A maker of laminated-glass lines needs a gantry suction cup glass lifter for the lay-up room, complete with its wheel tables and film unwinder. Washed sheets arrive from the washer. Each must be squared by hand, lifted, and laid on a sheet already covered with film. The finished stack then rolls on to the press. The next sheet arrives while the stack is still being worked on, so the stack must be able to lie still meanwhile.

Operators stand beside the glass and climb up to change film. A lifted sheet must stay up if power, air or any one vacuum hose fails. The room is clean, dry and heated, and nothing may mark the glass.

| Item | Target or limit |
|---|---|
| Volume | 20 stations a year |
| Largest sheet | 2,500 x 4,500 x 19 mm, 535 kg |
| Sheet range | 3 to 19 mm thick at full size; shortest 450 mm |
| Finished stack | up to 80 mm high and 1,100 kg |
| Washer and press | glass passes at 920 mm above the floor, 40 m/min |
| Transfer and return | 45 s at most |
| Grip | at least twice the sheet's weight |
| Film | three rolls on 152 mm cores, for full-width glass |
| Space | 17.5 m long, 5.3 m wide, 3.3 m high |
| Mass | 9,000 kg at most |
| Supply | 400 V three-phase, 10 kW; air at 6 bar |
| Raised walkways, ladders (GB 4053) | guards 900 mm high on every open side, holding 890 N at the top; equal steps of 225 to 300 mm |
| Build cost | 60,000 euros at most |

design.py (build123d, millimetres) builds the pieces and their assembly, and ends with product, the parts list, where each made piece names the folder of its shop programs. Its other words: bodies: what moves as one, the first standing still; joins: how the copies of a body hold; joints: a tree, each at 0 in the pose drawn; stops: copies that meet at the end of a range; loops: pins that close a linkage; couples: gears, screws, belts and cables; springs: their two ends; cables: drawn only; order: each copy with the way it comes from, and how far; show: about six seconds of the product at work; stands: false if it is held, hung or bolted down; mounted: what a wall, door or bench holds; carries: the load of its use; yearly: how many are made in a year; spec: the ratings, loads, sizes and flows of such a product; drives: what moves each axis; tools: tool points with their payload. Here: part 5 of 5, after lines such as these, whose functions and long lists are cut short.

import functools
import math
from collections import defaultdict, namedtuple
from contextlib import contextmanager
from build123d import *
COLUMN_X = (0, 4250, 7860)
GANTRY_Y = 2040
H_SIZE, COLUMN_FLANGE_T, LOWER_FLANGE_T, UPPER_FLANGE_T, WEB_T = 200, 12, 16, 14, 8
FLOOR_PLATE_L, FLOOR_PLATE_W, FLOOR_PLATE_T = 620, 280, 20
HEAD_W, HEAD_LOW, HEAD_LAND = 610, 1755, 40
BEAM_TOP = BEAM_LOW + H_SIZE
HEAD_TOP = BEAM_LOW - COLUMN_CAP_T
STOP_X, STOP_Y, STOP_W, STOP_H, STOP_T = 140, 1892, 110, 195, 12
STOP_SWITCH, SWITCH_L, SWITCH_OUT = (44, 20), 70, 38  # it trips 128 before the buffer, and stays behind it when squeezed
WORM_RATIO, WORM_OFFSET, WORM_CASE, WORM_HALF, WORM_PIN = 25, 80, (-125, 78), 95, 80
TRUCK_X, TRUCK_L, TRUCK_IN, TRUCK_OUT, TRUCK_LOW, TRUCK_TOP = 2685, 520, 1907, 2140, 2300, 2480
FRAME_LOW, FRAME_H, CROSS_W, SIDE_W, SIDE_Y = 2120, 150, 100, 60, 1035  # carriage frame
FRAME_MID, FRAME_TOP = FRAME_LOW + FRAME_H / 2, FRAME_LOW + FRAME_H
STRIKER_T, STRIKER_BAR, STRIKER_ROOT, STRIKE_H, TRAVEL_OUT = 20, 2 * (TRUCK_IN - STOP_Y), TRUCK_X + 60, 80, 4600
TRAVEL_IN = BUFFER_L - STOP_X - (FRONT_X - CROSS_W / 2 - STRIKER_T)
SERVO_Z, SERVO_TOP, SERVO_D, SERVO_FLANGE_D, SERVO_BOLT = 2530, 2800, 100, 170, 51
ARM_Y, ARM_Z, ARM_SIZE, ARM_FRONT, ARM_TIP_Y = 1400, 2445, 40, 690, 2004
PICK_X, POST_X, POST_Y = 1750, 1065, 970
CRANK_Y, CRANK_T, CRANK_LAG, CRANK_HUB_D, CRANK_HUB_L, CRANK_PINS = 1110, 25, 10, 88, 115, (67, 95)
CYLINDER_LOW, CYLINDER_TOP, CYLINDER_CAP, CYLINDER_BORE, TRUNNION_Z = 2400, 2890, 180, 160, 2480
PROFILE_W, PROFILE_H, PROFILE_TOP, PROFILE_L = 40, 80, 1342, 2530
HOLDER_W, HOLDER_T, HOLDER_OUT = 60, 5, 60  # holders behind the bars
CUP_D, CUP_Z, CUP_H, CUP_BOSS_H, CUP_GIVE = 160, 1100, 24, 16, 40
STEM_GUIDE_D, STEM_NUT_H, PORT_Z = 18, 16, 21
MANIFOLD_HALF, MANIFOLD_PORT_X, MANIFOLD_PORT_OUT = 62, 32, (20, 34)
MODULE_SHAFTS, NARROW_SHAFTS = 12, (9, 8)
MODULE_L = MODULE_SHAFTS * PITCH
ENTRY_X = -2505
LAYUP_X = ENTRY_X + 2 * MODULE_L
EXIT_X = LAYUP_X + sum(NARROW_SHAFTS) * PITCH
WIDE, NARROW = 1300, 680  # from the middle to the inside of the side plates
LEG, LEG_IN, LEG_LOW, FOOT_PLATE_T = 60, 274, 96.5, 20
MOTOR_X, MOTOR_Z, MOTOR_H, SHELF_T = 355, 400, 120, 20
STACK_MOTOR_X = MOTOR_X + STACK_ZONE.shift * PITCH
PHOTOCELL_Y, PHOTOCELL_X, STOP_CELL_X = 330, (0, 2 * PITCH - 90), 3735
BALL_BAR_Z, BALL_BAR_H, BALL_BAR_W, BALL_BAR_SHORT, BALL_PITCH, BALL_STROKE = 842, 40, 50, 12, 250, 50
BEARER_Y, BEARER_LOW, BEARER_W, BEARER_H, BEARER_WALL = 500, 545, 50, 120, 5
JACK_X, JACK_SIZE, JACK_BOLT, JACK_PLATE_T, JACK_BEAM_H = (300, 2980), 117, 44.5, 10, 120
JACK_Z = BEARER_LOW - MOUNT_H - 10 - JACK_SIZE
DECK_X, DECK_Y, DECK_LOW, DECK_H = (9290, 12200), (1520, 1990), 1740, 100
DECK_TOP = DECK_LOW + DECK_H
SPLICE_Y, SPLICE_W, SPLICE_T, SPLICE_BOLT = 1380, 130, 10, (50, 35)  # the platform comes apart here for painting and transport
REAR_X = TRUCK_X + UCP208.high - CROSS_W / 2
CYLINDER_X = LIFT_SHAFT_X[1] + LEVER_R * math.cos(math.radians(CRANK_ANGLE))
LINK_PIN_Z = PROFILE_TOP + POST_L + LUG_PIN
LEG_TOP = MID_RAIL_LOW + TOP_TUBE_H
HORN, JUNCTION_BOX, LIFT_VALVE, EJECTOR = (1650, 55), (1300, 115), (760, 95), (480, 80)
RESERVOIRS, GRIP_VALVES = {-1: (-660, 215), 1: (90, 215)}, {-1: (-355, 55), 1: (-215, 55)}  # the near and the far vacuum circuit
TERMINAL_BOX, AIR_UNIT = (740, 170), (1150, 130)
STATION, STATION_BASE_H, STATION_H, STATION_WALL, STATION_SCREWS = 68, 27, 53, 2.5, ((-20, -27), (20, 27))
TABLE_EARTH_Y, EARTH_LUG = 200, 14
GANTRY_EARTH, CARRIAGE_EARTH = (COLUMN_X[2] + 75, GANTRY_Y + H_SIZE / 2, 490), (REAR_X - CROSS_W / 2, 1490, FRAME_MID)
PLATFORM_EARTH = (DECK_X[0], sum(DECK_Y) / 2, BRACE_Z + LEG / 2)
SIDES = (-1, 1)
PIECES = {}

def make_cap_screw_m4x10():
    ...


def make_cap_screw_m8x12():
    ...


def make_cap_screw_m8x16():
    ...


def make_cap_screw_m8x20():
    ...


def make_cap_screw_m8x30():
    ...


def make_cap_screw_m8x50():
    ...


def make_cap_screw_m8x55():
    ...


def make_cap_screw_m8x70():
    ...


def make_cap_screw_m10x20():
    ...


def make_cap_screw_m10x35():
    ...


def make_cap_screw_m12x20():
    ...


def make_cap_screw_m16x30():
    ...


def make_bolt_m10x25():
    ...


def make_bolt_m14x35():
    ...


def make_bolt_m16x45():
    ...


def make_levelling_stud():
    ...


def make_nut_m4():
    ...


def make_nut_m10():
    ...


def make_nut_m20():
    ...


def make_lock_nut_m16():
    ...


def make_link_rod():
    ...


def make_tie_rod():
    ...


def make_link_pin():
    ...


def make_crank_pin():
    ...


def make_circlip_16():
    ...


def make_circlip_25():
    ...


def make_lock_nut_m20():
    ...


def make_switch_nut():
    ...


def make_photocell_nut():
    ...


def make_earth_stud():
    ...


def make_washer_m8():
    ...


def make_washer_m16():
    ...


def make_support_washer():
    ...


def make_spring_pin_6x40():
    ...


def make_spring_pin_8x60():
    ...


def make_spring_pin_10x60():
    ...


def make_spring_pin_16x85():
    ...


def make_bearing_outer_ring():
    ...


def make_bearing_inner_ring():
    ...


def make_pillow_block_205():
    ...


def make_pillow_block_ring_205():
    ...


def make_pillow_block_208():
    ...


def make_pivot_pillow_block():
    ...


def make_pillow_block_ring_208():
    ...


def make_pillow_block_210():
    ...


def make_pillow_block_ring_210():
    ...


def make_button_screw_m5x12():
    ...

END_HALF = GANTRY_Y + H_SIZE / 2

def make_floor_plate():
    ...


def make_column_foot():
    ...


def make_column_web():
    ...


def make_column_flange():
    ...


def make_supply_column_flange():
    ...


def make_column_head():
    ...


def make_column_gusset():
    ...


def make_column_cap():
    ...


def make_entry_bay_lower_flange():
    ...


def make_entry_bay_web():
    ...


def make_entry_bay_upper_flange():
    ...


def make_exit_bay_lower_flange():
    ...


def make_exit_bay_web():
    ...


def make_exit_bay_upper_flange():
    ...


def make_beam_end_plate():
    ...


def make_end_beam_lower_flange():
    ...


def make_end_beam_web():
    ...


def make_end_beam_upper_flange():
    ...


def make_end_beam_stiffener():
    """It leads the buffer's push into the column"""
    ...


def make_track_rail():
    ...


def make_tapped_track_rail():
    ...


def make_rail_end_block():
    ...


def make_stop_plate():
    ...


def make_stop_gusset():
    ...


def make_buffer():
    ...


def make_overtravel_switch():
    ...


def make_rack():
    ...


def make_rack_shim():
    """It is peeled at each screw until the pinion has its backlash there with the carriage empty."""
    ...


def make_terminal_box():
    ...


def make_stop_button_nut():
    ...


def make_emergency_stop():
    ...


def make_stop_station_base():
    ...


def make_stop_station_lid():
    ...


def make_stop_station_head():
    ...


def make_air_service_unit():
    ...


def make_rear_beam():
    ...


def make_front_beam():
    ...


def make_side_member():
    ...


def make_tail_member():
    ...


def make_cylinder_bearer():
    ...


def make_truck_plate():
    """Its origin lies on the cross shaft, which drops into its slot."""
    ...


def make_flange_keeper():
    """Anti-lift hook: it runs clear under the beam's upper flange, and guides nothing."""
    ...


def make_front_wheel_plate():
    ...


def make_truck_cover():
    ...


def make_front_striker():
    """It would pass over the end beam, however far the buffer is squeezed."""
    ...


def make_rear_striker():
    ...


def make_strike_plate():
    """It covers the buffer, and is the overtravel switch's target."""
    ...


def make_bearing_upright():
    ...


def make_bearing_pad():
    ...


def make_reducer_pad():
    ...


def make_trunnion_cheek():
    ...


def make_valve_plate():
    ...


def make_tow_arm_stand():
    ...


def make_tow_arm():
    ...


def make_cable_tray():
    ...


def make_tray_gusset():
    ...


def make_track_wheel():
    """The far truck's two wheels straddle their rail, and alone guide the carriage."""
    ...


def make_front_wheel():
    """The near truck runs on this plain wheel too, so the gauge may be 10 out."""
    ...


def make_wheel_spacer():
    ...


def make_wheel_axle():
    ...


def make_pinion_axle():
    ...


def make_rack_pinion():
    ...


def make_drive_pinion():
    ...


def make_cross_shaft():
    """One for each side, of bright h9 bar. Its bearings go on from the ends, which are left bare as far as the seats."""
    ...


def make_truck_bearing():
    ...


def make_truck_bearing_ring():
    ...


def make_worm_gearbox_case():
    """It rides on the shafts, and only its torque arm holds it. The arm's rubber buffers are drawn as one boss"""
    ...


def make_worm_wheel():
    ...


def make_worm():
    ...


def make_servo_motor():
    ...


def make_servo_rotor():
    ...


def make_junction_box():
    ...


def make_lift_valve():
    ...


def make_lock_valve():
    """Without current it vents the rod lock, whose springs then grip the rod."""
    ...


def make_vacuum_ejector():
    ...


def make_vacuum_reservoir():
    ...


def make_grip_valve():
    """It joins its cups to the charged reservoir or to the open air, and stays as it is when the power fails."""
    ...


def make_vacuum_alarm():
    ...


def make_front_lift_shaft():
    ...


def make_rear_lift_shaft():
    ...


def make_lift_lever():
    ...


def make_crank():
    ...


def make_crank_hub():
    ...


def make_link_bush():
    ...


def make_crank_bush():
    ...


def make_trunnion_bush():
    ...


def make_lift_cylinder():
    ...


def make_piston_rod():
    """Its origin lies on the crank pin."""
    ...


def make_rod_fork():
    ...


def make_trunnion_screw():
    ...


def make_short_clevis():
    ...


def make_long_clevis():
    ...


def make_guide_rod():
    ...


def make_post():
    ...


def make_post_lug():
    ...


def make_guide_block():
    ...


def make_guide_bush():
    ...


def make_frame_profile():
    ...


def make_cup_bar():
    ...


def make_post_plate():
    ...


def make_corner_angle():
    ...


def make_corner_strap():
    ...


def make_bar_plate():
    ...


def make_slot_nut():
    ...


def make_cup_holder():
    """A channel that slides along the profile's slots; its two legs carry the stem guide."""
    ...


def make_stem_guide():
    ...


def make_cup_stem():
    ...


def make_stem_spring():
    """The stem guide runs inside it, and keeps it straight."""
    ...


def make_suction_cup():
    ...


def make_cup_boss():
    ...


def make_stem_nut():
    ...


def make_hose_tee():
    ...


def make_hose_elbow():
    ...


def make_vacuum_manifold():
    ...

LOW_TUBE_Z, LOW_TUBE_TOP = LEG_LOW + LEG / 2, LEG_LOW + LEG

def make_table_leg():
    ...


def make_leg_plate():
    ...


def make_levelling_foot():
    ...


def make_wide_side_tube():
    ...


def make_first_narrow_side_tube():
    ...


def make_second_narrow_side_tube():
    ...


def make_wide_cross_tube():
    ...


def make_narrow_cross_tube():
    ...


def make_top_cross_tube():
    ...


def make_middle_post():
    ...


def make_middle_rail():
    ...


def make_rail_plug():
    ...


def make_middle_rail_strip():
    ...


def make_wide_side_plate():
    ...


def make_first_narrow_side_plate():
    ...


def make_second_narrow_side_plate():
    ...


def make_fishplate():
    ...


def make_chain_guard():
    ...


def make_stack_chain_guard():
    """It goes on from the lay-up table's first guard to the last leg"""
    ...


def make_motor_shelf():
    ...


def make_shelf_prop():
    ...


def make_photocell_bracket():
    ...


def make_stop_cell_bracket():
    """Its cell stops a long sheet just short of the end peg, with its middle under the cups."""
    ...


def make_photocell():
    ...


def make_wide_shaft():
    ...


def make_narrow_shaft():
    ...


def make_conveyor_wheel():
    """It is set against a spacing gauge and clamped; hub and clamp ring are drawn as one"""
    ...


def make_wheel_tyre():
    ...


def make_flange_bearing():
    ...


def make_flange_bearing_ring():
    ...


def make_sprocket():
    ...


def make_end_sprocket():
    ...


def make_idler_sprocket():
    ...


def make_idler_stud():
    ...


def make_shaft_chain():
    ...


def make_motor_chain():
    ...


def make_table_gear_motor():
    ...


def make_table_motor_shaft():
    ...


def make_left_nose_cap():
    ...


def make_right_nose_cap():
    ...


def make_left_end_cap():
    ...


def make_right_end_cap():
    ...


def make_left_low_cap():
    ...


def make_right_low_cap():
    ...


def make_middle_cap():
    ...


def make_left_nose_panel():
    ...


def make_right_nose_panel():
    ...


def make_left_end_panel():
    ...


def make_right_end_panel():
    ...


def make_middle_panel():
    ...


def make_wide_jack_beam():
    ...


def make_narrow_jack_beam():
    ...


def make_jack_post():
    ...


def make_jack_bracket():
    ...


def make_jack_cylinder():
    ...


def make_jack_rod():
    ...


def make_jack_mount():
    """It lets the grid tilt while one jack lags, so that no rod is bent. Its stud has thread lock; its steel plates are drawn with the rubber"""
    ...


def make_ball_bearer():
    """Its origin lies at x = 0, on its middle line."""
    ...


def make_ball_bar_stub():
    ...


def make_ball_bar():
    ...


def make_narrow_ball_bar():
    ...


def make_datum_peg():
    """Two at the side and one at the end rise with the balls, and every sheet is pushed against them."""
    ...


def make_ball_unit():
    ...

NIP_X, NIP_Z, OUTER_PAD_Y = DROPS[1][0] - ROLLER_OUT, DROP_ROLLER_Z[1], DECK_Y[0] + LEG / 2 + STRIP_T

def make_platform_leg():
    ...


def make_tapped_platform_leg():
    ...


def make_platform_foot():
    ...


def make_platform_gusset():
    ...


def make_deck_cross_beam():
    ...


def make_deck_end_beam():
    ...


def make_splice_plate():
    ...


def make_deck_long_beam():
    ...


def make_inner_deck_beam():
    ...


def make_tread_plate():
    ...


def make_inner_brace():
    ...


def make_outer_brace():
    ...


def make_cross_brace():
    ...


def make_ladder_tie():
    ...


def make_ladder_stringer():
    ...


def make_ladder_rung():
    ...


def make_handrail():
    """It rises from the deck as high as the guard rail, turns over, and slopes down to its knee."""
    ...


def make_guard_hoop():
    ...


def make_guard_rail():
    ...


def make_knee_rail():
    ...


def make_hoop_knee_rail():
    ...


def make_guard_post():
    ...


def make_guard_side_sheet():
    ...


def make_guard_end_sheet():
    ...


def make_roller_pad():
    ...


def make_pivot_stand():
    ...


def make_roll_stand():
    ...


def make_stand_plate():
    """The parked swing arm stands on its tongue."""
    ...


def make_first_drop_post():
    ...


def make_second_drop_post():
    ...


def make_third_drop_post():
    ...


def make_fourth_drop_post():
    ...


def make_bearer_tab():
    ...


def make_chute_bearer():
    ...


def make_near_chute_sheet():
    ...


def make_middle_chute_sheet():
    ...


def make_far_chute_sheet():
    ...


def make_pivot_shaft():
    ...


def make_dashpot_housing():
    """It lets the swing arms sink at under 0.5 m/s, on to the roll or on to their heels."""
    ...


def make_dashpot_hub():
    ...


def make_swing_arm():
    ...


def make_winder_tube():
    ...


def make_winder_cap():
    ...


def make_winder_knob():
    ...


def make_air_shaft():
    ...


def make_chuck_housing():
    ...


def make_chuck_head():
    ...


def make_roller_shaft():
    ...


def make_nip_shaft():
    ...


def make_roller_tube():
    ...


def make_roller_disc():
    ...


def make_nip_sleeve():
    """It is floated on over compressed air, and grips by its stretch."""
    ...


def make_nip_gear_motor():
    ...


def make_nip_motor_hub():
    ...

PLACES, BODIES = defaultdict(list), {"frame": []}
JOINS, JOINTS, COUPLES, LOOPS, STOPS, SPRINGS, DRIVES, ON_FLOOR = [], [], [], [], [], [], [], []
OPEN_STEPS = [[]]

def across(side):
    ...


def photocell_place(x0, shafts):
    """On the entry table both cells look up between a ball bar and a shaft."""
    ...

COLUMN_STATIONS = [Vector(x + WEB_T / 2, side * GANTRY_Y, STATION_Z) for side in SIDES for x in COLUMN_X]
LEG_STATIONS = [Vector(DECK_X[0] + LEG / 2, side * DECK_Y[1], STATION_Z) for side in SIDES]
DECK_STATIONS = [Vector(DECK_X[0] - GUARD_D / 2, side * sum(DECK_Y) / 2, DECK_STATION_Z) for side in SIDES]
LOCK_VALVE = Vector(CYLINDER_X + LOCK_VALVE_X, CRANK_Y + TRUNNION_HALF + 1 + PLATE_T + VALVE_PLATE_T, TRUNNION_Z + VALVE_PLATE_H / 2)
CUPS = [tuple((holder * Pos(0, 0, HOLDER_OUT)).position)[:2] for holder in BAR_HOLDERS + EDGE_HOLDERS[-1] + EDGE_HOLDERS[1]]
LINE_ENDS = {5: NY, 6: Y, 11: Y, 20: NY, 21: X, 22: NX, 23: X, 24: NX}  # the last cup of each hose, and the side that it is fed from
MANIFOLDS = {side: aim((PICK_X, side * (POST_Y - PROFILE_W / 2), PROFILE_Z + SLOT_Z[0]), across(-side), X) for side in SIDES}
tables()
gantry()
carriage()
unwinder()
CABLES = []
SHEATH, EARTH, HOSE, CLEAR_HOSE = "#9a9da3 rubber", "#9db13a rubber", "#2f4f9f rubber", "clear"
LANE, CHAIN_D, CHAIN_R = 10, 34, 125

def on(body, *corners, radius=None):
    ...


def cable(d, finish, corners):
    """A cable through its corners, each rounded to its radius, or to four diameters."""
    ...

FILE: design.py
def carriage_cables():
    """Up the far exit column, along the far beam, and through the energy chain to the tray on the tow arm."""
    riser, unit_x, over = COLUMN_X[2] - 75, REAR_X - CROSS_W / 2 - 30, FRAME_TOP + 12
    servo_x, box_top = TRUCK_X - WORM_OFFSET, TERMINAL_BOX[0] + 150
    anchor_x, loop_x, chain_y, tray_top = ARM_FRONT + (TRAVEL_IN + TRAVEL_OUT) / 2, ARM_FRONT + TRAVEL_IN / 2 - CHAIN_R, ARM_TIP_Y - 25, ARM_Z + ARM_SIZE + 5
    lower, upper = BEAM_TOP + CHAIN_D / 2 + 1, tray_top + CHAIN_D / 2

    def in_chain(y, inward):
        return (on("frame", (anchor_x, chain_y + y, lower + inward))
                + on("carriage", *[(loop_x + inward, chain_y + y, z) for z in (lower + inward, upper - inward)], radius=CHAIN_R - inward))

    # The energy chain, 25 x 25 inside, is drawn as a round sleeve
    cable(CHAIN_D, "#c9cbd0 plastic", in_chain(0, 0) + on("carriage", (ARM_FRONT, chain_y, upper)))
    ends = [(10, SHEATH, (7, -6), servo_x + 22, [(1290, over), (190, over), (190, SERVO_Z + 150)], [(servo_x, 110, SERVO_Z + 150), (servo_x, 64, SERVO_Z + 150)]),
            (8, SHEATH, (8, 5), servo_x + 6, [(1290, over), (215, over), (215, SERVO_Z + 215)], [(servo_x, 110, SERVO_Z + 215), (servo_x, 64, SERVO_Z + 215)]),
            (8, SHEATH, (-4, -8), unit_x - 12, [(JUNCTION_BOX[0], FRAME_MID + 60)], []),
            (5, EARTH, (-10, -4), CARRIAGE_EARTH[0] - EARTH_LUG, [(CARRIAGE_EARTH[1], FRAME_MID + 8)], []),
            (12, HOSE, (-4, 6), unit_x - 8, [(1170, over + 30), (LIFT_VALVE[0], over + 30), (LIFT_VALVE[0], FRAME_MID + 30)], [])]
    for k, (d, finish, (y, inward), x, drop, last) in enumerate(ends):
        wall, high, beam_y, tray_y = END_HALF + 20 + k * LANE, BEAM_TOP + 42 + k * LANE, chain_y + 20 - k * (LANE - 0.5), ARM_Y + 21 - k * LANE
        beam_z, tray_z, turn_x = BEAM_TOP + d / 2 + 1, tray_top + d / 2, ARM_FRONT + 74 - k * LANE
        start = (COLUMN_X[2] - 40, wall, AIR_UNIT[0] + 30) if finish == HOSE else (riser, wall, box_top)
        fixed = on("frame", start, (start[0], wall, high), (start[0], beam_y, high), (riser - 100, beam_y, high), (riser - 215, beam_y, beam_z),
                   (anchor_x + 150, beam_y, beam_z))
        moving = on("carriage", (turn_x, chain_y + y, upper - inward), (turn_x, chain_y - 200, tray_z), (turn_x, tray_y, tray_z), (x, tray_y, tray_z),
                    (x, drop[0][0], tray_z), *[(x, *at) for at in drop], *last)
        cable(d, finish, fixed + in_chain(y, inward) + moving)

    coils = ((LIFT_VALVE[0] + 65, 16), (LIFT_VALVE[0] - 65, 16), (EJECTOR[0] - 40, 35), *[(y, 35) for y, _ in GRIP_VALVES.values()], (HORN[0], 43))
    for k, (y, z) in enumerate(coils):
        x, box_y, low = unit_x + 10, JUNCTION_BOX[0] - 85 + 12 * k, FRAME_LOW - 6 - 6 * k
        cable(5, SHEATH, on("carriage", (x, box_y, FRAME_MID - 60), (x, box_y, low), (x, y, low), (x, y, FRAME_MID - z)))
    x, low = unit_x - 22, FRAME_LOW - 50
    cable(10, HOSE, on("carriage", (unit_x, LIFT_VALVE[0], FRAME_MID - 30), (unit_x, LIFT_VALVE[0], low), (unit_x, EJECTOR[0] + 40, low),
                       (unit_x, EJECTOR[0] + 40, FRAME_MID - 35)))
    cable(12, HOSE, on("carriage", (x, EJECTOR[0] - 65, FRAME_MID), (x, RESERVOIRS[1][0] + 190, FRAME_MID)))
    inlet = RESERVOIRS[-1][0] + 120
    cable(12, HOSE, on("carriage", (x, EJECTOR[0], FRAME_MID - 35), (x, EJECTOR[0], low), (x, inlet, low), (x, inlet, FRAME_MID - 68)))
    for side in SIDES:
        cable(12, HOSE, on("carriage", (x, RESERVOIRS[side][0] - side * 190, FRAME_MID), (x, GRIP_VALVES[side][0] + side * 40, FRAME_MID)))
    high, lock = over + 48, LOCK_VALVE + (0, 20, -25)
    ports = ((10, HOSE, LIFT_VALVE[0] + 25, 30, 20, TRUNNION_Z + 20), (10, HOSE, LIFT_VALVE[0] - 25, 30, 0, CYLINDER_TOP - 28),
             (5, SHEATH, JUNCTION_BOX[0] + 60, 60, 50, CYLINDER_TOP - 12))
    for k, (d, finish, y, top, port, z) in enumerate(ports):
        rise_x, port_y = CYLINDER_X - 170 + 12 * k, CRANK_Y + port
        cable(d, finish, on("carriage", (x, y, FRAME_MID + top), (x, y, high), (rise_x, y, high), (rise_x, port_y, high))
              + on("lift cylinder", (rise_x, port_y, z), (CYLINDER_X - CYLINDER_CAP / 2, port_y, z)))
    for d, finish, y, top, port in ((6, HOSE, LIFT_VALVE[0] + 40, 30, lock), (5, SHEATH, JUNCTION_BOX[0] + 40, 60, lock - (16, 0, 0))):
        cable(d, finish, on("carriage", (x, y, FRAME_MID + top), (x, y, high), (port.X, y, high), (port.X, port.Y, high), port))
    outlet, inlet = lock + (16, 0, 0), Vector(CYLINDER_X - CYLINDER_CAP / 2, CRANK_Y + 65, CYLINDER_LOW + 25)
    cable(6, HOSE, on("carriage", outlet, (outlet.X, outlet.Y, inlet.Z)) + on("lift cylinder", (outlet.X, inlet.Y, inlet.Z), inlet))


def vacuum_hoses(side):
    """From the grip valve in a slack bow to the rear post, down it to the manifold, and from there from cup to cup."""
    valve_x, valve_y, post_x, face, under = REAR_X - CROSS_W / 2 - 36, GRIP_VALVES[side][0], PICK_X + POST_X, POST_Y - PROFILE_W / 2, FRAME_LOW - 65
    y, tee_z, lying, ports_z = side * (face - 7), PROFILE_TOP + STEM_NUT_H + PORT_Z, PROFILE_TOP + 7, MANIFOLDS[side].position.Z + 18
    cable(12, CLEAR_HOSE, on("carriage", (valve_x, valve_y, FRAME_MID - 35), (valve_x, valve_y, under), (valve_x, y, under), (valve_x - 186, y, under))
          + on("suction frame", (valve_x - 186, y, LINK_PIN_Z - 200), radius=150)
          + on("suction frame", (post_x, y, LINK_PIN_Z - 200), (post_x, y, lying), (PICK_X, y, lying), (PICK_X, y, ports_z)))

    def port(k, way):
        """From the fitting of cup k outward."""
        tee = Vector(*CUPS[k - 1], tee_z)
        return on(f"cup {k}", tee + Vector(way) * 15, tee + Vector(way) * 40) + on("suction frame", tee + Vector(way) * 120 - (0, 0, tee_z - lying))

    lines = {-1: ((1, 2, 3, 4, 5), (21,), (16, 17, 18, 19, 20), (22,)), 1: ((10, 9, 8, 7, 6), (23,), (15, 14, 13, 12, 11), (24,))}[side]
    for cups in lines:
        first_x, single = CUPS[cups[0] - 1][0], len(cups) == 1
        end = math.copysign(1, first_x - PICK_X)
        x, lane = PICK_X + end * MANIFOLD_PORT_X, side * (face - MANIFOLD_PORT_OUT[single == (side < 0)])
        start = on("suction frame", (x, lane, ports_z), (x, lane, lying), (first_x - 220 * end * single, lane, lying))
        for k in cups:
            cable(8, CLEAR_HOSE, start + port(k, LINE_ENDS.get(k, across(side)))[::-1])
            start = port(k, across(-side))


def motor_leads(x, half):
    """The last corners of a table motor's power and encoder cables."""
    gland = x + 115
    return [(d, SHEATH, [(gland + 60, half - y, MOTOR_Z), (gland, half - y, MOTOR_Z)]) for d, y in ((10, 230), (7, 260))]


def floor_cables():
    """From the terminal box along the floor, under the tables."""
    runs = []
    for x0, half, shafts in ((ENTRY_X, WIDE, 2 * MODULE_SHAFTS), (LAYUP_X, NARROW, sum(NARROW_SHAFTS)), (EXIT_X, WIDE, 3 * MODULE_SHAFTS)):
        runs += motor_leads(x0 + MOTOR_X, half)
        runs += [(5, SHEATH, [(photocell_place(x0, shafts) + x, PHOTOCELL_Y, LEG_TOP - 20)]) for x in PHOTOCELL_X]
    runs.append((5, SHEATH, [(STOP_CELL_X, -PHOTOCELL_Y, LEG_TOP - 20)]))
    for d, y in ((10, OUTER_PAD_Y + 40), (7, OUTER_PAD_Y + 60)):
        x, under = DECK_X[0] - 80, DECK_LOW - 6
        runs.append((d, SHEATH, [(x, y, under - 90), (x + 250, y, under - 90), (x + 400, y, under), (NIP_X - 40, y, under), (NIP_X - 40, y, NIP_Z + 325)]))
    frames = [ENTRY_X, ENTRY_X + MODULE_L, LAYUP_X, *[EXIT_X + k * MODULE_L for k in range(3)]]
    lugs_at = [Vector(x0 + LEG_IN, TABLE_EARTH_Y, LOW_TUBE_TOP + EARTH_LUG) for x0 in frames]
    for a, b in zip(lugs_at, lugs_at[1:]):
        cable(5, EARTH, on("frame", a + (8, 0, 0), a + (45, 0, 0), (a.X + 45, a.Y, 4), (b.X - 70, b.Y, 4), b - (70, 0, 0), b - (8, 0, 0)))
    for lug in (lugs_at[4], Vector(PLATFORM_EARTH) + (0, 0, EARTH_LUG)):
        runs.append((5, EARTH, [tuple(lug + offset) for offset in ((-80, 60, 0), (0, 60, 0), (0, 8, 0))]))
    for k, spot in enumerate(LEG_STATIONS + DECK_STATIONS):  # up the far inner leg and along the front cross beam
        x, y, z, gland = DECK_X[0] - SPLICE_W / 2 - 4, DECK_Y[0] - 12 + 8 * k, DECK_LOW + 10 + 8 * k, spot + (STATION_BASE_H / 2, 0, -STATION / 2)
        if spot in LEG_STATIONS:
            aside, low = gland.Y - math.copysign(55, gland.Y), gland.Z - 50
            last = [(x, aside, z), (x, aside, low), (gland.X, aside, low), (gland.X, gland.Y, low)]
        else:
            last = [(x, gland.Y, z), (x, gland.Y, DECK_TOP + 20), (gland.X, gland.Y, DECK_TOP + 20)]
        runs.append((6, SHEATH, [(x, y, z), *last, gland]))
    runs += motor_leads(LAYUP_X + STACK_MOTOR_X, NARROW)
    face = JACK_X[1] + JACK_SIZE / 2
    runs += [(d, finish, [(face + 50, BEARER_Y + y, JACK_Z + z), (face, BEARER_Y + y, JACK_Z + z)])
             for d, finish, y, z in ((5, SHEATH, 25, 60), (8, HOSE, 0, 12), (8, HOSE, -25, 105))]
    for k, (d, finish, ends) in enumerate(runs):
        layer, lane = divmod(k, 5)
        x, y, z, turn_x = COLUMN_X[2] - 70 + 32 * layer, END_HALF + 50 + 12 * lane, 6 + 11 * layer, COLUMN_X[2] - FLOOR_PLATE_L / 2 - 40 - 12 * lane
        start = [(x, y, TERMINAL_BOX[0] - 150)]
        if finish == HOSE:
            x, y = COLUMN_X[2] + 46 - 14 * (len(runs) - 1 - k), y + 80
            start = [(x, END_HALF + 70, AIR_UNIT[0]), (x, y, AIR_UNIT[0])]
        cable(d, finish, on("frame", *start, (x, y, z), (turn_x, y, z), (turn_x, ends[0][1], z), (*ends[0][:2], z), *ends))
    for z in (JACK_Z + 12, JACK_Z + 105):  # from jack to jack
        cable(8, HOSE, on("frame", (JACK_X[1] - JACK_SIZE / 2, -BEARER_Y, z), (JACK_X[0] + JACK_SIZE / 2, -BEARER_Y, z)))
        for x in JACK_X:
            cable(8, HOSE, on("frame", (x, BEARER_Y - JACK_SIZE / 2, z), (x, JACK_SIZE / 2 - BEARER_Y, z)))


def station_cables():
    """Up each column's web, along under the beams to the exit end, and down to the terminal box."""
    z, box_top = HEAD_TOP - 4, TERMINAL_BOX[0] + 150
    for k, spot in enumerate(COLUMN_STATIONS):
        gland, riser_x, riser_y = spot + (STATION_BASE_H / 2, 0, STATION / 2), COLUMN_X[2] + 76, END_HALF + 24 + 7 * k
        cross_x, out_x, lane = COLUMN_X[2] + HEAD_W / 2 + 50 - 7 * k, spot.X + HEAD_W / 2 + 15, math.copysign(GANTRY_Y - H_SIZE / 2 - 12 + 7 * (k % 3), spot.Y)
        along = [(out_x, spot.Y, z), (out_x, lane, z), (cross_x, lane, z)] if spot.X < COLUMN_X[2] else [(cross_x, spot.Y, z)]
        cable(6, SHEATH, on("frame", gland, (gland.X, spot.Y, z), *along, (cross_x, riser_y, z), (riser_x, riser_y, z), (riser_x, riser_y, box_top)))


def switch_cables():
    box_top, z, switch_y = TERMINAL_BOX[0] + 150, BEAM_TOP + STOP_SWITCH[1], STOP_Y - STOP_SWITCH[0]
    x, y, plug = COLUMN_X[2] + 70, END_HALF + 12, STOP_X + SWITCH_L - SWITCH_OUT
    cable(5, SHEATH, on("frame", (x, y, box_top), (x, y, BEAM_TOP - 5), (-plug - 110, y, BEAM_TOP - 5), (-plug - 110, y, z + 20), (-plug - 110, switch_y, z), (-plug, switch_y, z)))
    x, end = x + 12, COLUMN_X[2] + plug
    cable(5, SHEATH, on("frame", (x, y, box_top), (x, y, z), (end + 110, y, z), (end + 110, -switch_y, z), (end, -switch_y, z)))
    cable(5, SHEATH, on("frame", (x - 40, y + 30, box_top), (x - 40, y + 30, AIR_UNIT[0] - 30)))
    x, y, z = GANTRY_EARTH
    cable(5, EARTH, on("frame", (x, y + EARTH_LUG, TERMINAL_BOX[0] - 150), (x, y + EARTH_LUG, z + 8)))


carriage_cables()
vacuum_hoses(-1)
vacuum_hoses(1)
floor_cables()
station_cables()
switch_cables()

if __name__ == "__main__":
    assembly = Compound(children=[
        *[where * make_floor_plate() for where in PLACES["Floor plate"]],  # Floor plate
        *[where * make_column_foot() for where in PLACES["Column foot"]],  # Column foot
        *[where * make_column_web() for where in PLACES["Column web"]],  # Column web
        *[where * make_column_flange() for where in PLACES["Column flange"]],  # Column flange
        *[where * make_supply_column_flange() for where in PLACES["Supply column flange"]],  # Supply column flange
        *[where * make_column_head() for where in PLACES["Column head"]],  # Column head
        *[where * make_column_gusset() for where in PLACES["Column gusset"]],  # Column gusset
        *[where * make_column_cap() for where in PLACES["Column cap"]],  # Column cap
        *[where * make_entry_bay_lower_flange() for where in PLACES["Entry bay lower flange"]],  # Entry bay lower flange
        *[where * make_entry_bay_web() for where in PLACES["Entry bay web"]],  # Entry bay web
        *[where * make_entry_bay_upper_flange() for where in PLACES["Entry bay upper flange"]],  # Entry bay upper flange
        *[where * make_exit_bay_lower_flange() for where in PLACES["Exit bay lower flange"]],  # Exit bay lower flange
        *[where * make_exit_bay_web() for where in PLACES["Exit bay web"]],  # Exit bay web
        *[where * make_exit_bay_upper_flange() for where in PLACES["Exit bay upper flange"]],  # Exit bay upper flange
        *[where * make_beam_end_plate() for where in PLACES["Beam end plate"]],  # Beam end plate
        *[where * make_end_beam_lower_flange() for where in PLACES["End beam lower flange"]],  # End beam lower flange
        *[where * make_end_beam_web() for where in PLACES["End beam web"]],  # End beam web
        *[where * make_end_beam_upper_flange() for where in PLACES["End beam upper flange"]],  # End beam upper flange
        *[where * make_end_beam_stiffener() for where in PLACES["End beam stiffener"]],  # End beam stiffener
        *[where * make_track_rail() for where in PLACES["Track rail"]],  # Track rail
        *[where * make_tapped_track_rail() for where in PLACES["Tapped track rail"]],  # Tapped track rail
        *[where * make_rail_end_block() for where in PLACES["Rail end block"]],  # Rail end block
        *[where * make_stop_plate() for where in PLACES["Stop plate"]],  # Stop plate
        *[where * make_stop_gusset() for where in PLACES["Stop gusset"]],  # Stop gusset
        *[where * make_rear_beam() for where in PLACES["Rear beam"]],  # Rear beam
        *[where * make_front_beam() for where in PLACES["Front beam"]],  # Front beam
        *[where * make_side_member() for where in PLACES["Side member"]],  # Side member
        *[where * make_tail_member() for where in PLACES["Tail member"]],  # Tail member
        *[where * make_cylinder_bearer() for where in PLACES["Cylinder bearer"]],  # Cylinder bearer
        *[where * make_truck_plate() for where in PLACES["Truck plate"]],  # Truck plate
        *[where * make_flange_keeper() for where in PLACES["Flange keeper"]],  # Flange keeper
        *[where * make_front_wheel_plate() for where in PLACES["Front wheel plate"]],  # Front wheel plate
        *[where * make_truck_cover() for where in PLACES["Truck cover"]],  # Truck cover
        *[where * make_front_striker() for where in PLACES["Front striker"]],  # Front striker
        *[where * make_rear_striker() for where in PLACES["Rear striker"]],  # Rear striker
        *[where * make_strike_plate() for where in PLACES["Strike plate"]],  # Strike plate
        *[where * make_bearing_upright() for where in PLACES["Bearing upright"]],  # Bearing upright
        *[where * make_bearing_pad() for where in PLACES["Bearing pad"]],  # Bearing pad
        *[where * make_reducer_pad() for where in PLACES["Reducer pad"]],  # Reducer pad
        *[where * make_trunnion_cheek() for where in PLACES["Trunnion cheek"]],  # Trunnion cheek
        *[where * make_valve_plate() for where in PLACES["Valve plate"]],  # Valve plate
        *[where * make_tow_arm_stand() for where in PLACES["Tow arm stand"]],  # Tow arm stand
        *[where * make_tow_arm() for where in PLACES["Tow arm"]],  # Tow arm
        *[where * make_cable_tray() for where in PLACES["Cable tray"]],  # Cable tray
        *[where * make_tray_gusset() for where in PLACES["Tray gusset"]],  # Tray gusset
        *[where * make_track_wheel() for where in PLACES["Track wheel"]],  # Track wheel

        *[where * make_front_wheel() for where in PLACES["Front wheel"]],  # Front wheel
        *[where * make_wheel_spacer() for where in PLACES["Wheel spacer"]],  # Wheel spacer
        *[where * make_wheel_axle() for where in PLACES["Wheel axle"]],  # Wheel axle
        *[where * make_pinion_axle() for where in PLACES["Pinion axle"]],  # Pinion axle
        *[where * make_rack_pinion() for where in PLACES["Rack pinion"]],  # Rack pinion
        *[where * make_drive_pinion() for where in PLACES["Drive pinion"]],  # Drive pinion
        *[where * make_cross_shaft() for where in PLACES["Cross shaft"]],  # Cross shaft
        *[where * make_front_lift_shaft() for where in PLACES["Front lift shaft"]],  # Front lift shaft
        *[where * make_rear_lift_shaft() for where in PLACES["Rear lift shaft"]],  # Rear lift shaft
        *[where * make_lift_lever() for where in PLACES["Lift lever"]],  # Lift lever
        *[where * make_crank() for where in PLACES["Crank"]],  # Crank
        *[where * make_crank_hub() for where in PLACES["Crank hub"]],  # Crank hub
        *[where * make_guide_rod() for where in PLACES["Guide rod"]],  # Guide rod
        *[where * make_post() for where in PLACES["Post"]],  # Post
        *[where * make_post_lug() for where in PLACES["Post lug"]],  # Post lug
        *[where * make_guide_block() for where in PLACES["Guide block"]],  # Guide block
        *[where * make_frame_profile() for where in PLACES["Frame profile"]],  # Frame profile
        *[where * make_cup_bar() for where in PLACES["Cup bar"]],  # Cup bar
        *[where * make_post_plate() for where in PLACES["Post plate"]],  # Post plate
        *[where * make_corner_angle() for where in PLACES["Corner angle"]],  # Corner angle
        *[where * make_corner_strap() for where in PLACES["Corner strap"]],  # Corner strap
        *[where * make_bar_plate() for where in PLACES["Bar plate"]],  # Bar plate
        *[where * make_cup_holder() for where in PLACES["Cup holder"]],  # Cup holder
        *[where * make_stem_guide() for where in PLACES["Stem guide"]],  # Stem guide
        *[where * make_cup_stem() for where in PLACES["Cup stem"]],  # Cup stem
        *[where * make_stem_spring() for where in PLACES["Stem spring"]],  # Stem spring
        *[where * make_table_leg() for where in PLACES["Table leg"]],  # Table leg
        *[where * make_leg_plate() for where in PLACES["Leg plate"]],  # Leg plate
        *[where * make_wide_side_tube() for where in PLACES["Wide side tube"]],  # Wide side tube
        *[where * make_first_narrow_side_tube() for where in PLACES["First narrow side tube"]],  # First narrow side tube
        *[where * make_second_narrow_side_tube() for where in PLACES["Second narrow side tube"]],  # Second narrow side tube
        *[where * make_wide_cross_tube() for where in PLACES["Wide cross tube"]],  # Wide cross tube
        *[where * make_narrow_cross_tube() for where in PLACES["Narrow cross tube"]],  # Narrow cross tube
        *[where * make_top_cross_tube() for where in PLACES["Top cross tube"]],  # Top cross tube
        *[where * make_middle_post() for where in PLACES["Middle post"]],  # Middle post
        *[where * make_middle_rail() for where in PLACES["Middle rail"]],  # Middle rail
        *[where * make_middle_rail_strip() for where in PLACES["Middle rail strip"]],  # Middle rail strip
        *[where * make_wide_side_plate() for where in PLACES["Wide side plate"]],  # Wide side plate
        *[where * make_first_narrow_side_plate() for where in PLACES["First narrow side plate"]],  # First narrow side plate
        *[where * make_second_narrow_side_plate() for where in PLACES["Second narrow side plate"]],  # Second narrow side plate
        *[where * make_fishplate() for where in PLACES["Fishplate"]],  # Fishplate
        *[where * make_chain_guard() for where in PLACES["Chain guard"]],  # Chain guard
        *[where * make_stack_chain_guard() for where in PLACES["Stack chain guard"]],  # Stack chain guard
        *[where * make_motor_shelf() for where in PLACES["Motor shelf"]],  # Motor shelf
        *[where * make_shelf_prop() for where in PLACES["Shelf prop"]],  # Shelf prop
        *[where * make_photocell_bracket() for where in PLACES["Photocell bracket"]],  # Photocell bracket
        *[where * make_stop_cell_bracket() for where in PLACES["Stop cell bracket"]],  # Stop cell bracket
        *[where * make_wide_shaft() for where in PLACES["Wide shaft"]],  # Wide shaft
        *[where * make_narrow_shaft() for where in PLACES["Narrow shaft"]],  # Narrow shaft
        *[where * make_left_nose_cap() for where in PLACES["Left nose cap"]],  # Left nose cap
        *[where * make_right_nose_cap() for where in PLACES["Right nose cap"]],  # Right nose cap
        *[where * make_left_end_cap() for where in PLACES["Left end cap"]],  # Left end cap
        *[where * make_right_end_cap() for where in PLACES["Right end cap"]],  # Right end cap
        *[where * make_left_low_cap() for where in PLACES["Left low cap"]],  # Left low cap
        *[where * make_right_low_cap() for where in PLACES["Right low cap"]],  # Right low cap
        *[where * make_middle_cap() for where in PLACES["Middle cap"]],  # Middle cap
        *[where * make_left_nose_panel() for where in PLACES["Left nose panel"]],  # Left nose panel
        *[where * make_right_nose_panel() for where in PLACES["Right nose panel"]],  # Right nose panel
        *[where * make_left_end_panel() for where in PLACES["Left end panel"]],  # Left end panel
        *[where * make_right_end_panel() for where in PLACES["Right end panel"]],  # Right end panel
        *[where * make_middle_panel() for where in PLACES["Middle panel"]],  # Middle panel
        *[where * make_wide_jack_beam() for where in PLACES["Wide jack beam"]],  # Wide jack beam
        *[where * make_narrow_jack_beam() for where in PLACES["Narrow jack beam"]],  # Narrow jack beam
        *[where * make_jack_post() for where in PLACES["Jack post"]],  # Jack post
        *[where * make_jack_bracket() for where in PLACES["Jack bracket"]],  # Jack bracket
        *[where * make_ball_bearer() for where in PLACES["Ball bearer"]],  # Ball bearer
        *[where * make_ball_bar_stub() for where in PLACES["Ball bar stub"]],  # Ball bar stub
        *[where * make_ball_bar() for where in PLACES["Ball bar"]],  # Ball bar
        *[where * make_narrow_ball_bar() for where in PLACES["Narrow ball bar"]],  # Narrow ball bar
        *[where * make_datum_peg() for where in PLACES["Datum peg"]],  # Datum peg
        *[where * make_platform_leg() for where in PLACES["Platform leg"]],  # Platform leg
        *[where * make_tapped_platform_leg() for where in PLACES["Tapped platform leg"]],  # Tapped platform leg
        *[where * make_platform_foot() for where in PLACES["Platform foot"]],  # Platform foot
        *[where * make_platform_gusset() for where in PLACES["Platform gusset"]],  # Platform gusset
        *[where * make_deck_cross_beam() for where in PLACES["Deck cross beam"]],  # Deck cross beam
        *[where * make_deck_end_beam() for where in PLACES["Deck end beam"]],  # Deck end beam
        *[where * make_splice_plate() for where in PLACES["Splice plate"]],  # Splice plate
        *[where * make_deck_long_beam() for where in PLACES["Deck long beam"]],  # Deck long beam
        *[where * make_inner_deck_beam() for where in PLACES["Inner deck beam"]],  # Inner deck beam
        *[where * make_tread_plate() for where in PLACES["Tread plate"]],  # Tread plate
        *[where * make_inner_brace() for where in PLACES["Inner brace"]],  # Inner brace
        *[where * make_outer_brace() for where in PLACES["Outer brace"]],  # Outer brace
        *[where * make_cross_brace() for where in PLACES["Cross brace"]],  # Cross brace
        *[where * make_ladder_tie() for where in PLACES["Ladder tie"]],  # Ladder tie
        *[where * make_ladder_stringer() for where in PLACES["Ladder stringer"]],  # Ladder stringer
        *[where * make_ladder_rung() for where in PLACES["Ladder rung"]],  # Ladder rung
        *[where * make_handrail() for where in PLACES["Handrail"]],  # Handrail
        *[where * make_guard_hoop() for where in PLACES["Guard hoop"]],  # Guard hoop
        *[where * make_guard_rail() for where in PLACES["Guard rail"]],  # Guard rail
        *[where * make_knee_rail() for where in PLACES["Knee rail"]],  # Knee rail
        *[where * make_hoop_knee_rail() for where in PLACES["Hoop knee rail"]],  # Hoop knee rail
        *[where * make_guard_post() for where in PLACES["Guard post"]],  # Guard post
        *[where * make_guard_side_sheet() for where in PLACES["Guard side sheet"]],  # Guard side sheet
        *[where * make_guard_end_sheet() for where in PLACES["Guard end sheet"]],  # Guard end sheet
        *[where * make_roller_pad() for where in PLACES["Roller pad"]],  # Roller pad
        *[where * make_pivot_stand() for where in PLACES["Pivot stand"]],  # Pivot stand
        *[where * make_roll_stand() for where in PLACES["Roll stand"]],  # Roll stand
        *[where * make_stand_plate() for where in PLACES["Stand plate"]],  # Stand plate
        *[where * make_first_drop_post() for where in PLACES["First drop post"]],  # First drop post
        *[where * make_second_drop_post() for where in PLACES["Second drop post"]],  # Second drop post
        *[where * make_third_drop_post() for where in PLACES["Third drop post"]],  # Third drop post
        *[where * make_fourth_drop_post() for where in PLACES["Fourth drop post"]],  # Fourth drop post
        *[where * make_bearer_tab() for where in PLACES["Bearer tab"]],  # Bearer tab
        *[where * make_chute_bearer() for where in PLACES["Chute bearer"]],  # Chute bearer
        *[where * make_near_chute_sheet() for where in PLACES["Near chute sheet"]],  # Near chute sheet
        *[where * make_middle_chute_sheet() for where in PLACES["Middle chute sheet"]],  # Middle chute sheet
        *[where * make_far_chute_sheet() for where in PLACES["Far chute sheet"]],  # Far chute sheet
        *[where * make_pivot_shaft() for where in PLACES["Pivot shaft"]],  # Pivot shaft
        *[where * make_swing_arm() for where in PLACES["Swing arm"]],  # Swing arm
        *[where * make_winder_tube() for where in PLACES["Winder tube"]],  # Winder tube
        *[where * make_roller_shaft() for where in PLACES["Roller shaft"]],  # Roller shaft
        *[where * make_nip_shaft() for where in PLACES["Nip shaft"]],  # Nip shaft
        *[where * make_roller_tube() for where in PLACES["Roller tube"]],  # Roller tube
        *[where * make_roller_disc() for where in PLACES["Roller disc"]],  # Roller disc
        *[where * make_nip_sleeve() for where in PLACES["Nip sleeve"]],  # Nip sleeve
        *[where * make_cap_screw_m4x10() for where in PLACES["Cap screw M4x10"]],  # Cap screw M4x10
        *[where * make_cap_screw_m8x12() for where in PLACES["Cap screw M8x12 with thread lock"]],  # Cap screw M8x12 with thread lock
        *[where * make_cap_screw_m8x16() for where in PLACES["Cap screw M8x16 with thread lock"]],  # Cap screw M8x16 with thread lock
        *[where * make_cap_screw_m8x20() for where in PLACES["Cap screw M8x20"]],  # Cap screw M8x20
        *[where * make_cap_screw_m8x30() for where in PLACES["Cap screw M8x30"]],  # Cap screw M8x30
        *[where * make_cap_screw_m8x50() for where in PLACES["Cap screw M8x50"]],  # Cap screw M8x50
        *[where * make_cap_screw_m8x55() for where in PLACES["Cap screw M8x55"]],  # Cap screw M8x55
        *[where * make_cap_screw_m8x70() for where in PLACES["Cap screw M8x70"]],  # Cap screw M8x70
        *[where * make_cap_screw_m10x20() for where in PLACES["Cap screw M10x20 with thread lock"]],  # Cap screw M10x20 with thread lock
        *[where * make_cap_screw_m10x35() for where in PLACES["Cap screw M10x35"]],  # Cap screw M10x35
        *[where * make_cap_screw_m12x20() for where in PLACES["Cap screw M12x20 with thread lock"]],  # Cap screw M12x20 with thread lock
        *[where * make_cap_screw_m16x30() for where in PLACES["Cap screw M16x30"]],  # Cap screw M16x30
        *[where * make_bolt_m10x25() for where in PLACES["Bolt M10x25"]],  # Bolt M10x25
        *[where * make_bolt_m14x35() for where in PLACES["Bolt M14x35"]],  # Bolt M14x35
        *[where * make_bolt_m16x45() for where in PLACES["Bolt M16x45"]],  # Bolt M16x45
        *[where * make_levelling_stud() for where in PLACES["Levelling stud"]],  # Levelling stud
        *[where * make_nut_m4() for where in PLACES["Nut M4"]],  # Nut M4
        *[where * make_nut_m10() for where in PLACES["Nut M10"]],  # Nut M10
        *[where * make_nut_m20() for where in PLACES["Nut M20"]],  # Nut M20
        *[where * make_lock_nut_m16() for where in PLACES["Lock nut M16"]],  # Lock nut M16
        *[where * make_link_rod() for where in PLACES["Link rod"]],  # Link rod
        *[where * make_tie_rod() for where in PLACES["Tie rod"]],  # Tie rod
        *[where * make_link_pin() for where in PLACES["Link pin"]],  # Link pin
        *[where * make_crank_pin() for where in PLACES["Crank pin"]],  # Crank pin
        *[where * make_circlip_16() for where in PLACES["Circlip 16"]],  # Circlip 16
        *[where * make_circlip_25() for where in PLACES["Circlip 25"]],  # Circlip 25
        *[where * make_lock_nut_m20() for where in PLACES["Lock nut M20"]],  # Lock nut M20
        *[where * make_switch_nut() for where in PLACES["Switch nut"]],  # Switch nut
        *[where * make_photocell_nut() for where in PLACES["Photocell nut"]],  # Photocell nut
        *[where * make_earth_stud() for where in PLACES["Earth stud"]],  # Earth stud
        *[where * make_washer_m8() for where in PLACES["Washer M8"]],  # Washer M8
        *[where * make_washer_m16() for where in PLACES["Washer M16"]],  # Washer M16
        *[where * make_support_washer() for where in PLACES["Support washer"]],  # Support washer
        *[where * make_spring_pin_6x40() for where in PLACES["Spring pin 6x40"]],  # Spring pin 6x40
        *[where * make_spring_pin_8x60() for where in PLACES["Spring pin 8x60"]],  # Spring pin 8x60
        *[where * make_spring_pin_10x60() for where in PLACES["Spring pin 10x60"]],  # Spring pin 10x60
        *[where * make_spring_pin_16x85() for where in PLACES["Spring pin 16x85"]],  # Spring pin 16x85
        *[where * make_bearing_outer_ring() for where in PLACES["Bearing outer ring"]],  # Bearing outer ring
        *[where * make_bearing_inner_ring() for where in PLACES["Bearing inner ring"]],  # Bearing inner ring
        *[where * make_pillow_block_205() for where in PLACES["Pillow block 205"]],  # Pillow block 205
        *[where * make_pillow_block_ring_205() for where in PLACES["Pillow block ring 205"]],  # Pillow block ring 205
        *[where * make_pillow_block_208() for where in PLACES["Pillow block 208"]],  # Pillow block 208
        *[where * make_pivot_pillow_block() for where in PLACES["Pivot pillow block"]],  # Pivot pillow block
        *[where * make_pillow_block_ring_208() for where in PLACES["Pillow block ring 208"]],  # Pillow block ring 208
        *[where * make_pillow_block_210() for where in PLACES["Pillow block 210"]],  # Pillow block 210
        *[where * make_pillow_block_ring_210() for where in PLACES["Pillow block ring 210"]],  # Pillow block ring 210
        *[where * make_button_screw_m5x12() for where in PLACES["Button screw M5x12"]],  # Button screw M5x12
        *[where * make_buffer() for where in PLACES["Buffer"]],  # Buffer
        *[where * make_overtravel_switch() for where in PLACES["Overtravel switch"]],  # Overtravel switch
        *[where * make_rack() for where in PLACES["Rack"]],  # Rack
        *[where * make_rack_shim() for where in PLACES["Rack shim"]],  # Rack shim
        *[where * make_terminal_box() for where in PLACES["Terminal box"]],  # Terminal box
        *[where * make_stop_button_nut() for where in PLACES["Stop button nut"]],  # Stop button nut
        *[where * make_emergency_stop() for where in PLACES["Emergency stop"]],  # Emergency stop
        *[where * make_stop_station_base() for where in PLACES["Stop station base"]],  # Stop station base
        *[where * make_stop_station_lid() for where in PLACES["Stop station lid"]],  # Stop station lid
        *[where * make_stop_station_head() for where in PLACES["Stop station head"]],  # Stop station head
        *[where * make_air_service_unit() for where in PLACES["Air service unit"]],  # Air service unit
        *[where * make_truck_bearing() for where in PLACES["Truck bearing"]],  # Truck bearing
        *[where * make_truck_bearing_ring() for where in PLACES["Truck bearing ring"]],  # Truck bearing ring
        *[where * make_worm_gearbox_case() for where in PLACES["Worm gearbox case"]],  # Worm gearbox case
        *[where * make_worm_wheel() for where in PLACES["Worm wheel"]],  # Worm wheel
        *[where * make_worm() for where in PLACES["Worm"]],  # Worm
        *[where * make_servo_motor() for where in PLACES["Servo motor"]],  # Servo motor
        *[where * make_servo_rotor() for where in PLACES["Servo rotor"]],  # Servo rotor
        *[where * make_junction_box() for where in PLACES["Junction box"]],  # Junction box
        *[where * make_lift_valve() for where in PLACES["Lift valve"]],  # Lift valve
        *[where * make_lock_valve() for where in PLACES["Lock valve"]],  # Lock valve
        *[where * make_vacuum_ejector() for where in PLACES["Vacuum ejector"]],  # Vacuum ejector
        *[where * make_vacuum_reservoir() for where in PLACES["Vacuum reservoir"]],  # Vacuum reservoir
        *[where * make_grip_valve() for where in PLACES["Grip valve"]],  # Grip valve
        *[where * make_vacuum_alarm() for where in PLACES["Vacuum alarm"]],  # Vacuum alarm
        *[where * make_link_bush() for where in PLACES["Link bush"]],  # Link bush
        *[where * make_crank_bush() for where in PLACES["Crank bush"]],  # Crank bush
        *[where * make_trunnion_bush() for where in PLACES["Trunnion bush"]],  # Trunnion bush
        *[where * make_lift_cylinder() for where in PLACES["Lift cylinder"]],  # Lift cylinder
        *[where * make_piston_rod() for where in PLACES["Piston rod"]],  # Piston rod
        *[where * make_rod_fork() for where in PLACES["Rod fork"]],  # Rod fork
        *[where * make_trunnion_screw() for where in PLACES["Trunnion screw"]],  # Trunnion screw
        *[where * make_short_clevis() for where in PLACES["Short clevis"]],  # Short clevis
        *[where * make_long_clevis() for where in PLACES["Long clevis"]],  # Long clevis
        *[where * make_guide_bush() for where in PLACES["Guide bush"]],  # Guide bush
        *[where * make_slot_nut() for where in PLACES["Slot nut"]],  # Slot nut
        *[where * make_suction_cup() for where in PLACES["Suction cup"]],  # Suction cup
        *[where * make_cup_boss() for where in PLACES["Cup boss"]],  # Cup boss
        *[where * make_stem_nut() for where in PLACES["Stem nut"]],  # Stem nut
        *[where * make_hose_tee() for where in PLACES["Hose tee"]],  # Hose tee
        *[where * make_hose_elbow() for where in PLACES["Hose elbow"]],  # Hose elbow
        *[where * make_vacuum_manifold() for where in PLACES["Vacuum manifold"]],  # Vacuum manifold
        *[where * make_levelling_foot() for where in PLACES["Levelling foot"]],  # Levelling foot
        *[where * make_rail_plug() for where in PLACES["Rail plug"]],  # Rail plug
        *[where * make_photocell() for where in PLACES["Photocell"]],  # Photocell
        *[where * make_conveyor_wheel() for where in PLACES["Conveyor wheel"]],  # Conveyor wheel
        *[where * make_wheel_tyre() for where in PLACES["Wheel tyre"]],  # Wheel tyre
        *[where * make_flange_bearing() for where in PLACES["Flange bearing"]],  # Flange bearing
        *[where * make_flange_bearing_ring() for where in PLACES["Flange bearing ring"]],  # Flange bearing ring
        *[where * make_sprocket() for where in PLACES["Sprocket"]],  # Sprocket
        *[where * make_end_sprocket() for where in PLACES["End sprocket"]],  # End sprocket
        *[where * make_idler_sprocket() for where in PLACES["Idler sprocket"]],  # Idler sprocket
        *[where * make_idler_stud() for where in PLACES["Idler stud"]],  # Idler stud
        *[where * make_shaft_chain() for where in PLACES["Shaft chain"]],  # Shaft chain
        *[where * make_motor_chain() for where in PLACES["Motor chain"]],  # Motor chain
        *[where * make_table_gear_motor() for where in PLACES["Table gear motor"]],  # Table gear motor
        *[where * make_table_motor_shaft() for where in PLACES["Table motor shaft"]],  # Table motor shaft
        *[where * make_jack_cylinder() for where in PLACES["Jack cylinder"]],  # Jack cylinder
        *[where * make_jack_rod() for where in PLACES["Jack rod"]],  # Jack rod
        *[where * make_jack_mount() for where in PLACES["Jack mount"]],  # Jack mount
        *[where * make_ball_unit() for where in PLACES["Ball unit"]],  # Ball unit
        *[where * make_dashpot_housing() for where in PLACES["Dashpot housing"]],  # Dashpot housing
        *[where * make_dashpot_hub() for where in PLACES["Dashpot hub"]],  # Dashpot hub
        *[where * make_winder_cap() for where in PLACES["Winder cap"]],  # Winder cap
        *[where * make_winder_knob() for where in PLACES["Winder knob"]],  # Winder knob
        *[where * make_air_shaft() for where in PLACES["Air shaft"]],  # Air shaft
        *[where * make_chuck_housing() for where in PLACES["Chuck housing"]],  # Chuck housing
        *[where * make_chuck_head() for where in PLACES["Chuck head"]],  # Chuck head
        *[where * make_nip_gear_motor() for where in PLACES["Nip gear motor"]],  # Nip gear motor
        *[where * make_nip_motor_hub() for where in PLACES["Nip motor hub"]],  # Nip motor hub
    ])

product = {
    "name": "Gantry suction cup glass lifter",
    "yearly": 20,
    "pieces": PIECES,
    "bodies": BODIES,
    "joins": JOINS,
    "joints": JOINTS,
    "stops": STOPS,
    "loops": LOOPS,
    "couples": COUPLES,
    "springs": SPRINGS,
    "drives": DRIVES,
    "tools": [{"on": "Cup bar-2", "at": [PICK_X + PROFILE_W / 2 + HOLDER_OUT, 0, CUP_Z], "payload_kg": 535}],  # the middle of the cups' lips
    "carries": [{"on": [f"Cup boss-{k + 1}" for k in range(len(CUPS))], "newtons": 5250}],
    "cables": CABLES,
    "order": OPEN_STEPS[0],
    "stands": False,
    "mounted": ON_FLOOR,  # columns and platform are anchored, the tables only stand on their feet
    "show": [
        {"move": {"entry table": 360, "layup table": 360, "travel": -300}, "seconds": 1},
        {"move": {"ball lift": BALL_STROKE}, "seconds": 0.4},
        {"move": {"ball lift": 0, "lift": -175}, "seconds": 0.9},
        {"move": {"lift": 60, "film feed": 200}, "seconds": 0.9},
        {"move": {"travel": 4270}, "seconds": 2.4},
        {"move": {"lift": -168}, "seconds": 0.9},
        {"move": {"lift": 0, "stack table": 360, "exit table": 360}, "seconds": 1},
    ],
    "spec": {"grams": 7790000, "volts": 400, "watts": 10000,
             "flows": [{"of": "air", "bar": 0.85, "in": [*CUPS[-1], CUP_Z + CUP_H + 1], "out": [CUPS[-1][0] - 12, CUPS[-1][1], PROFILE_TOP + STEM_NUT_H + PORT_Z], "bore": 5}]},
}
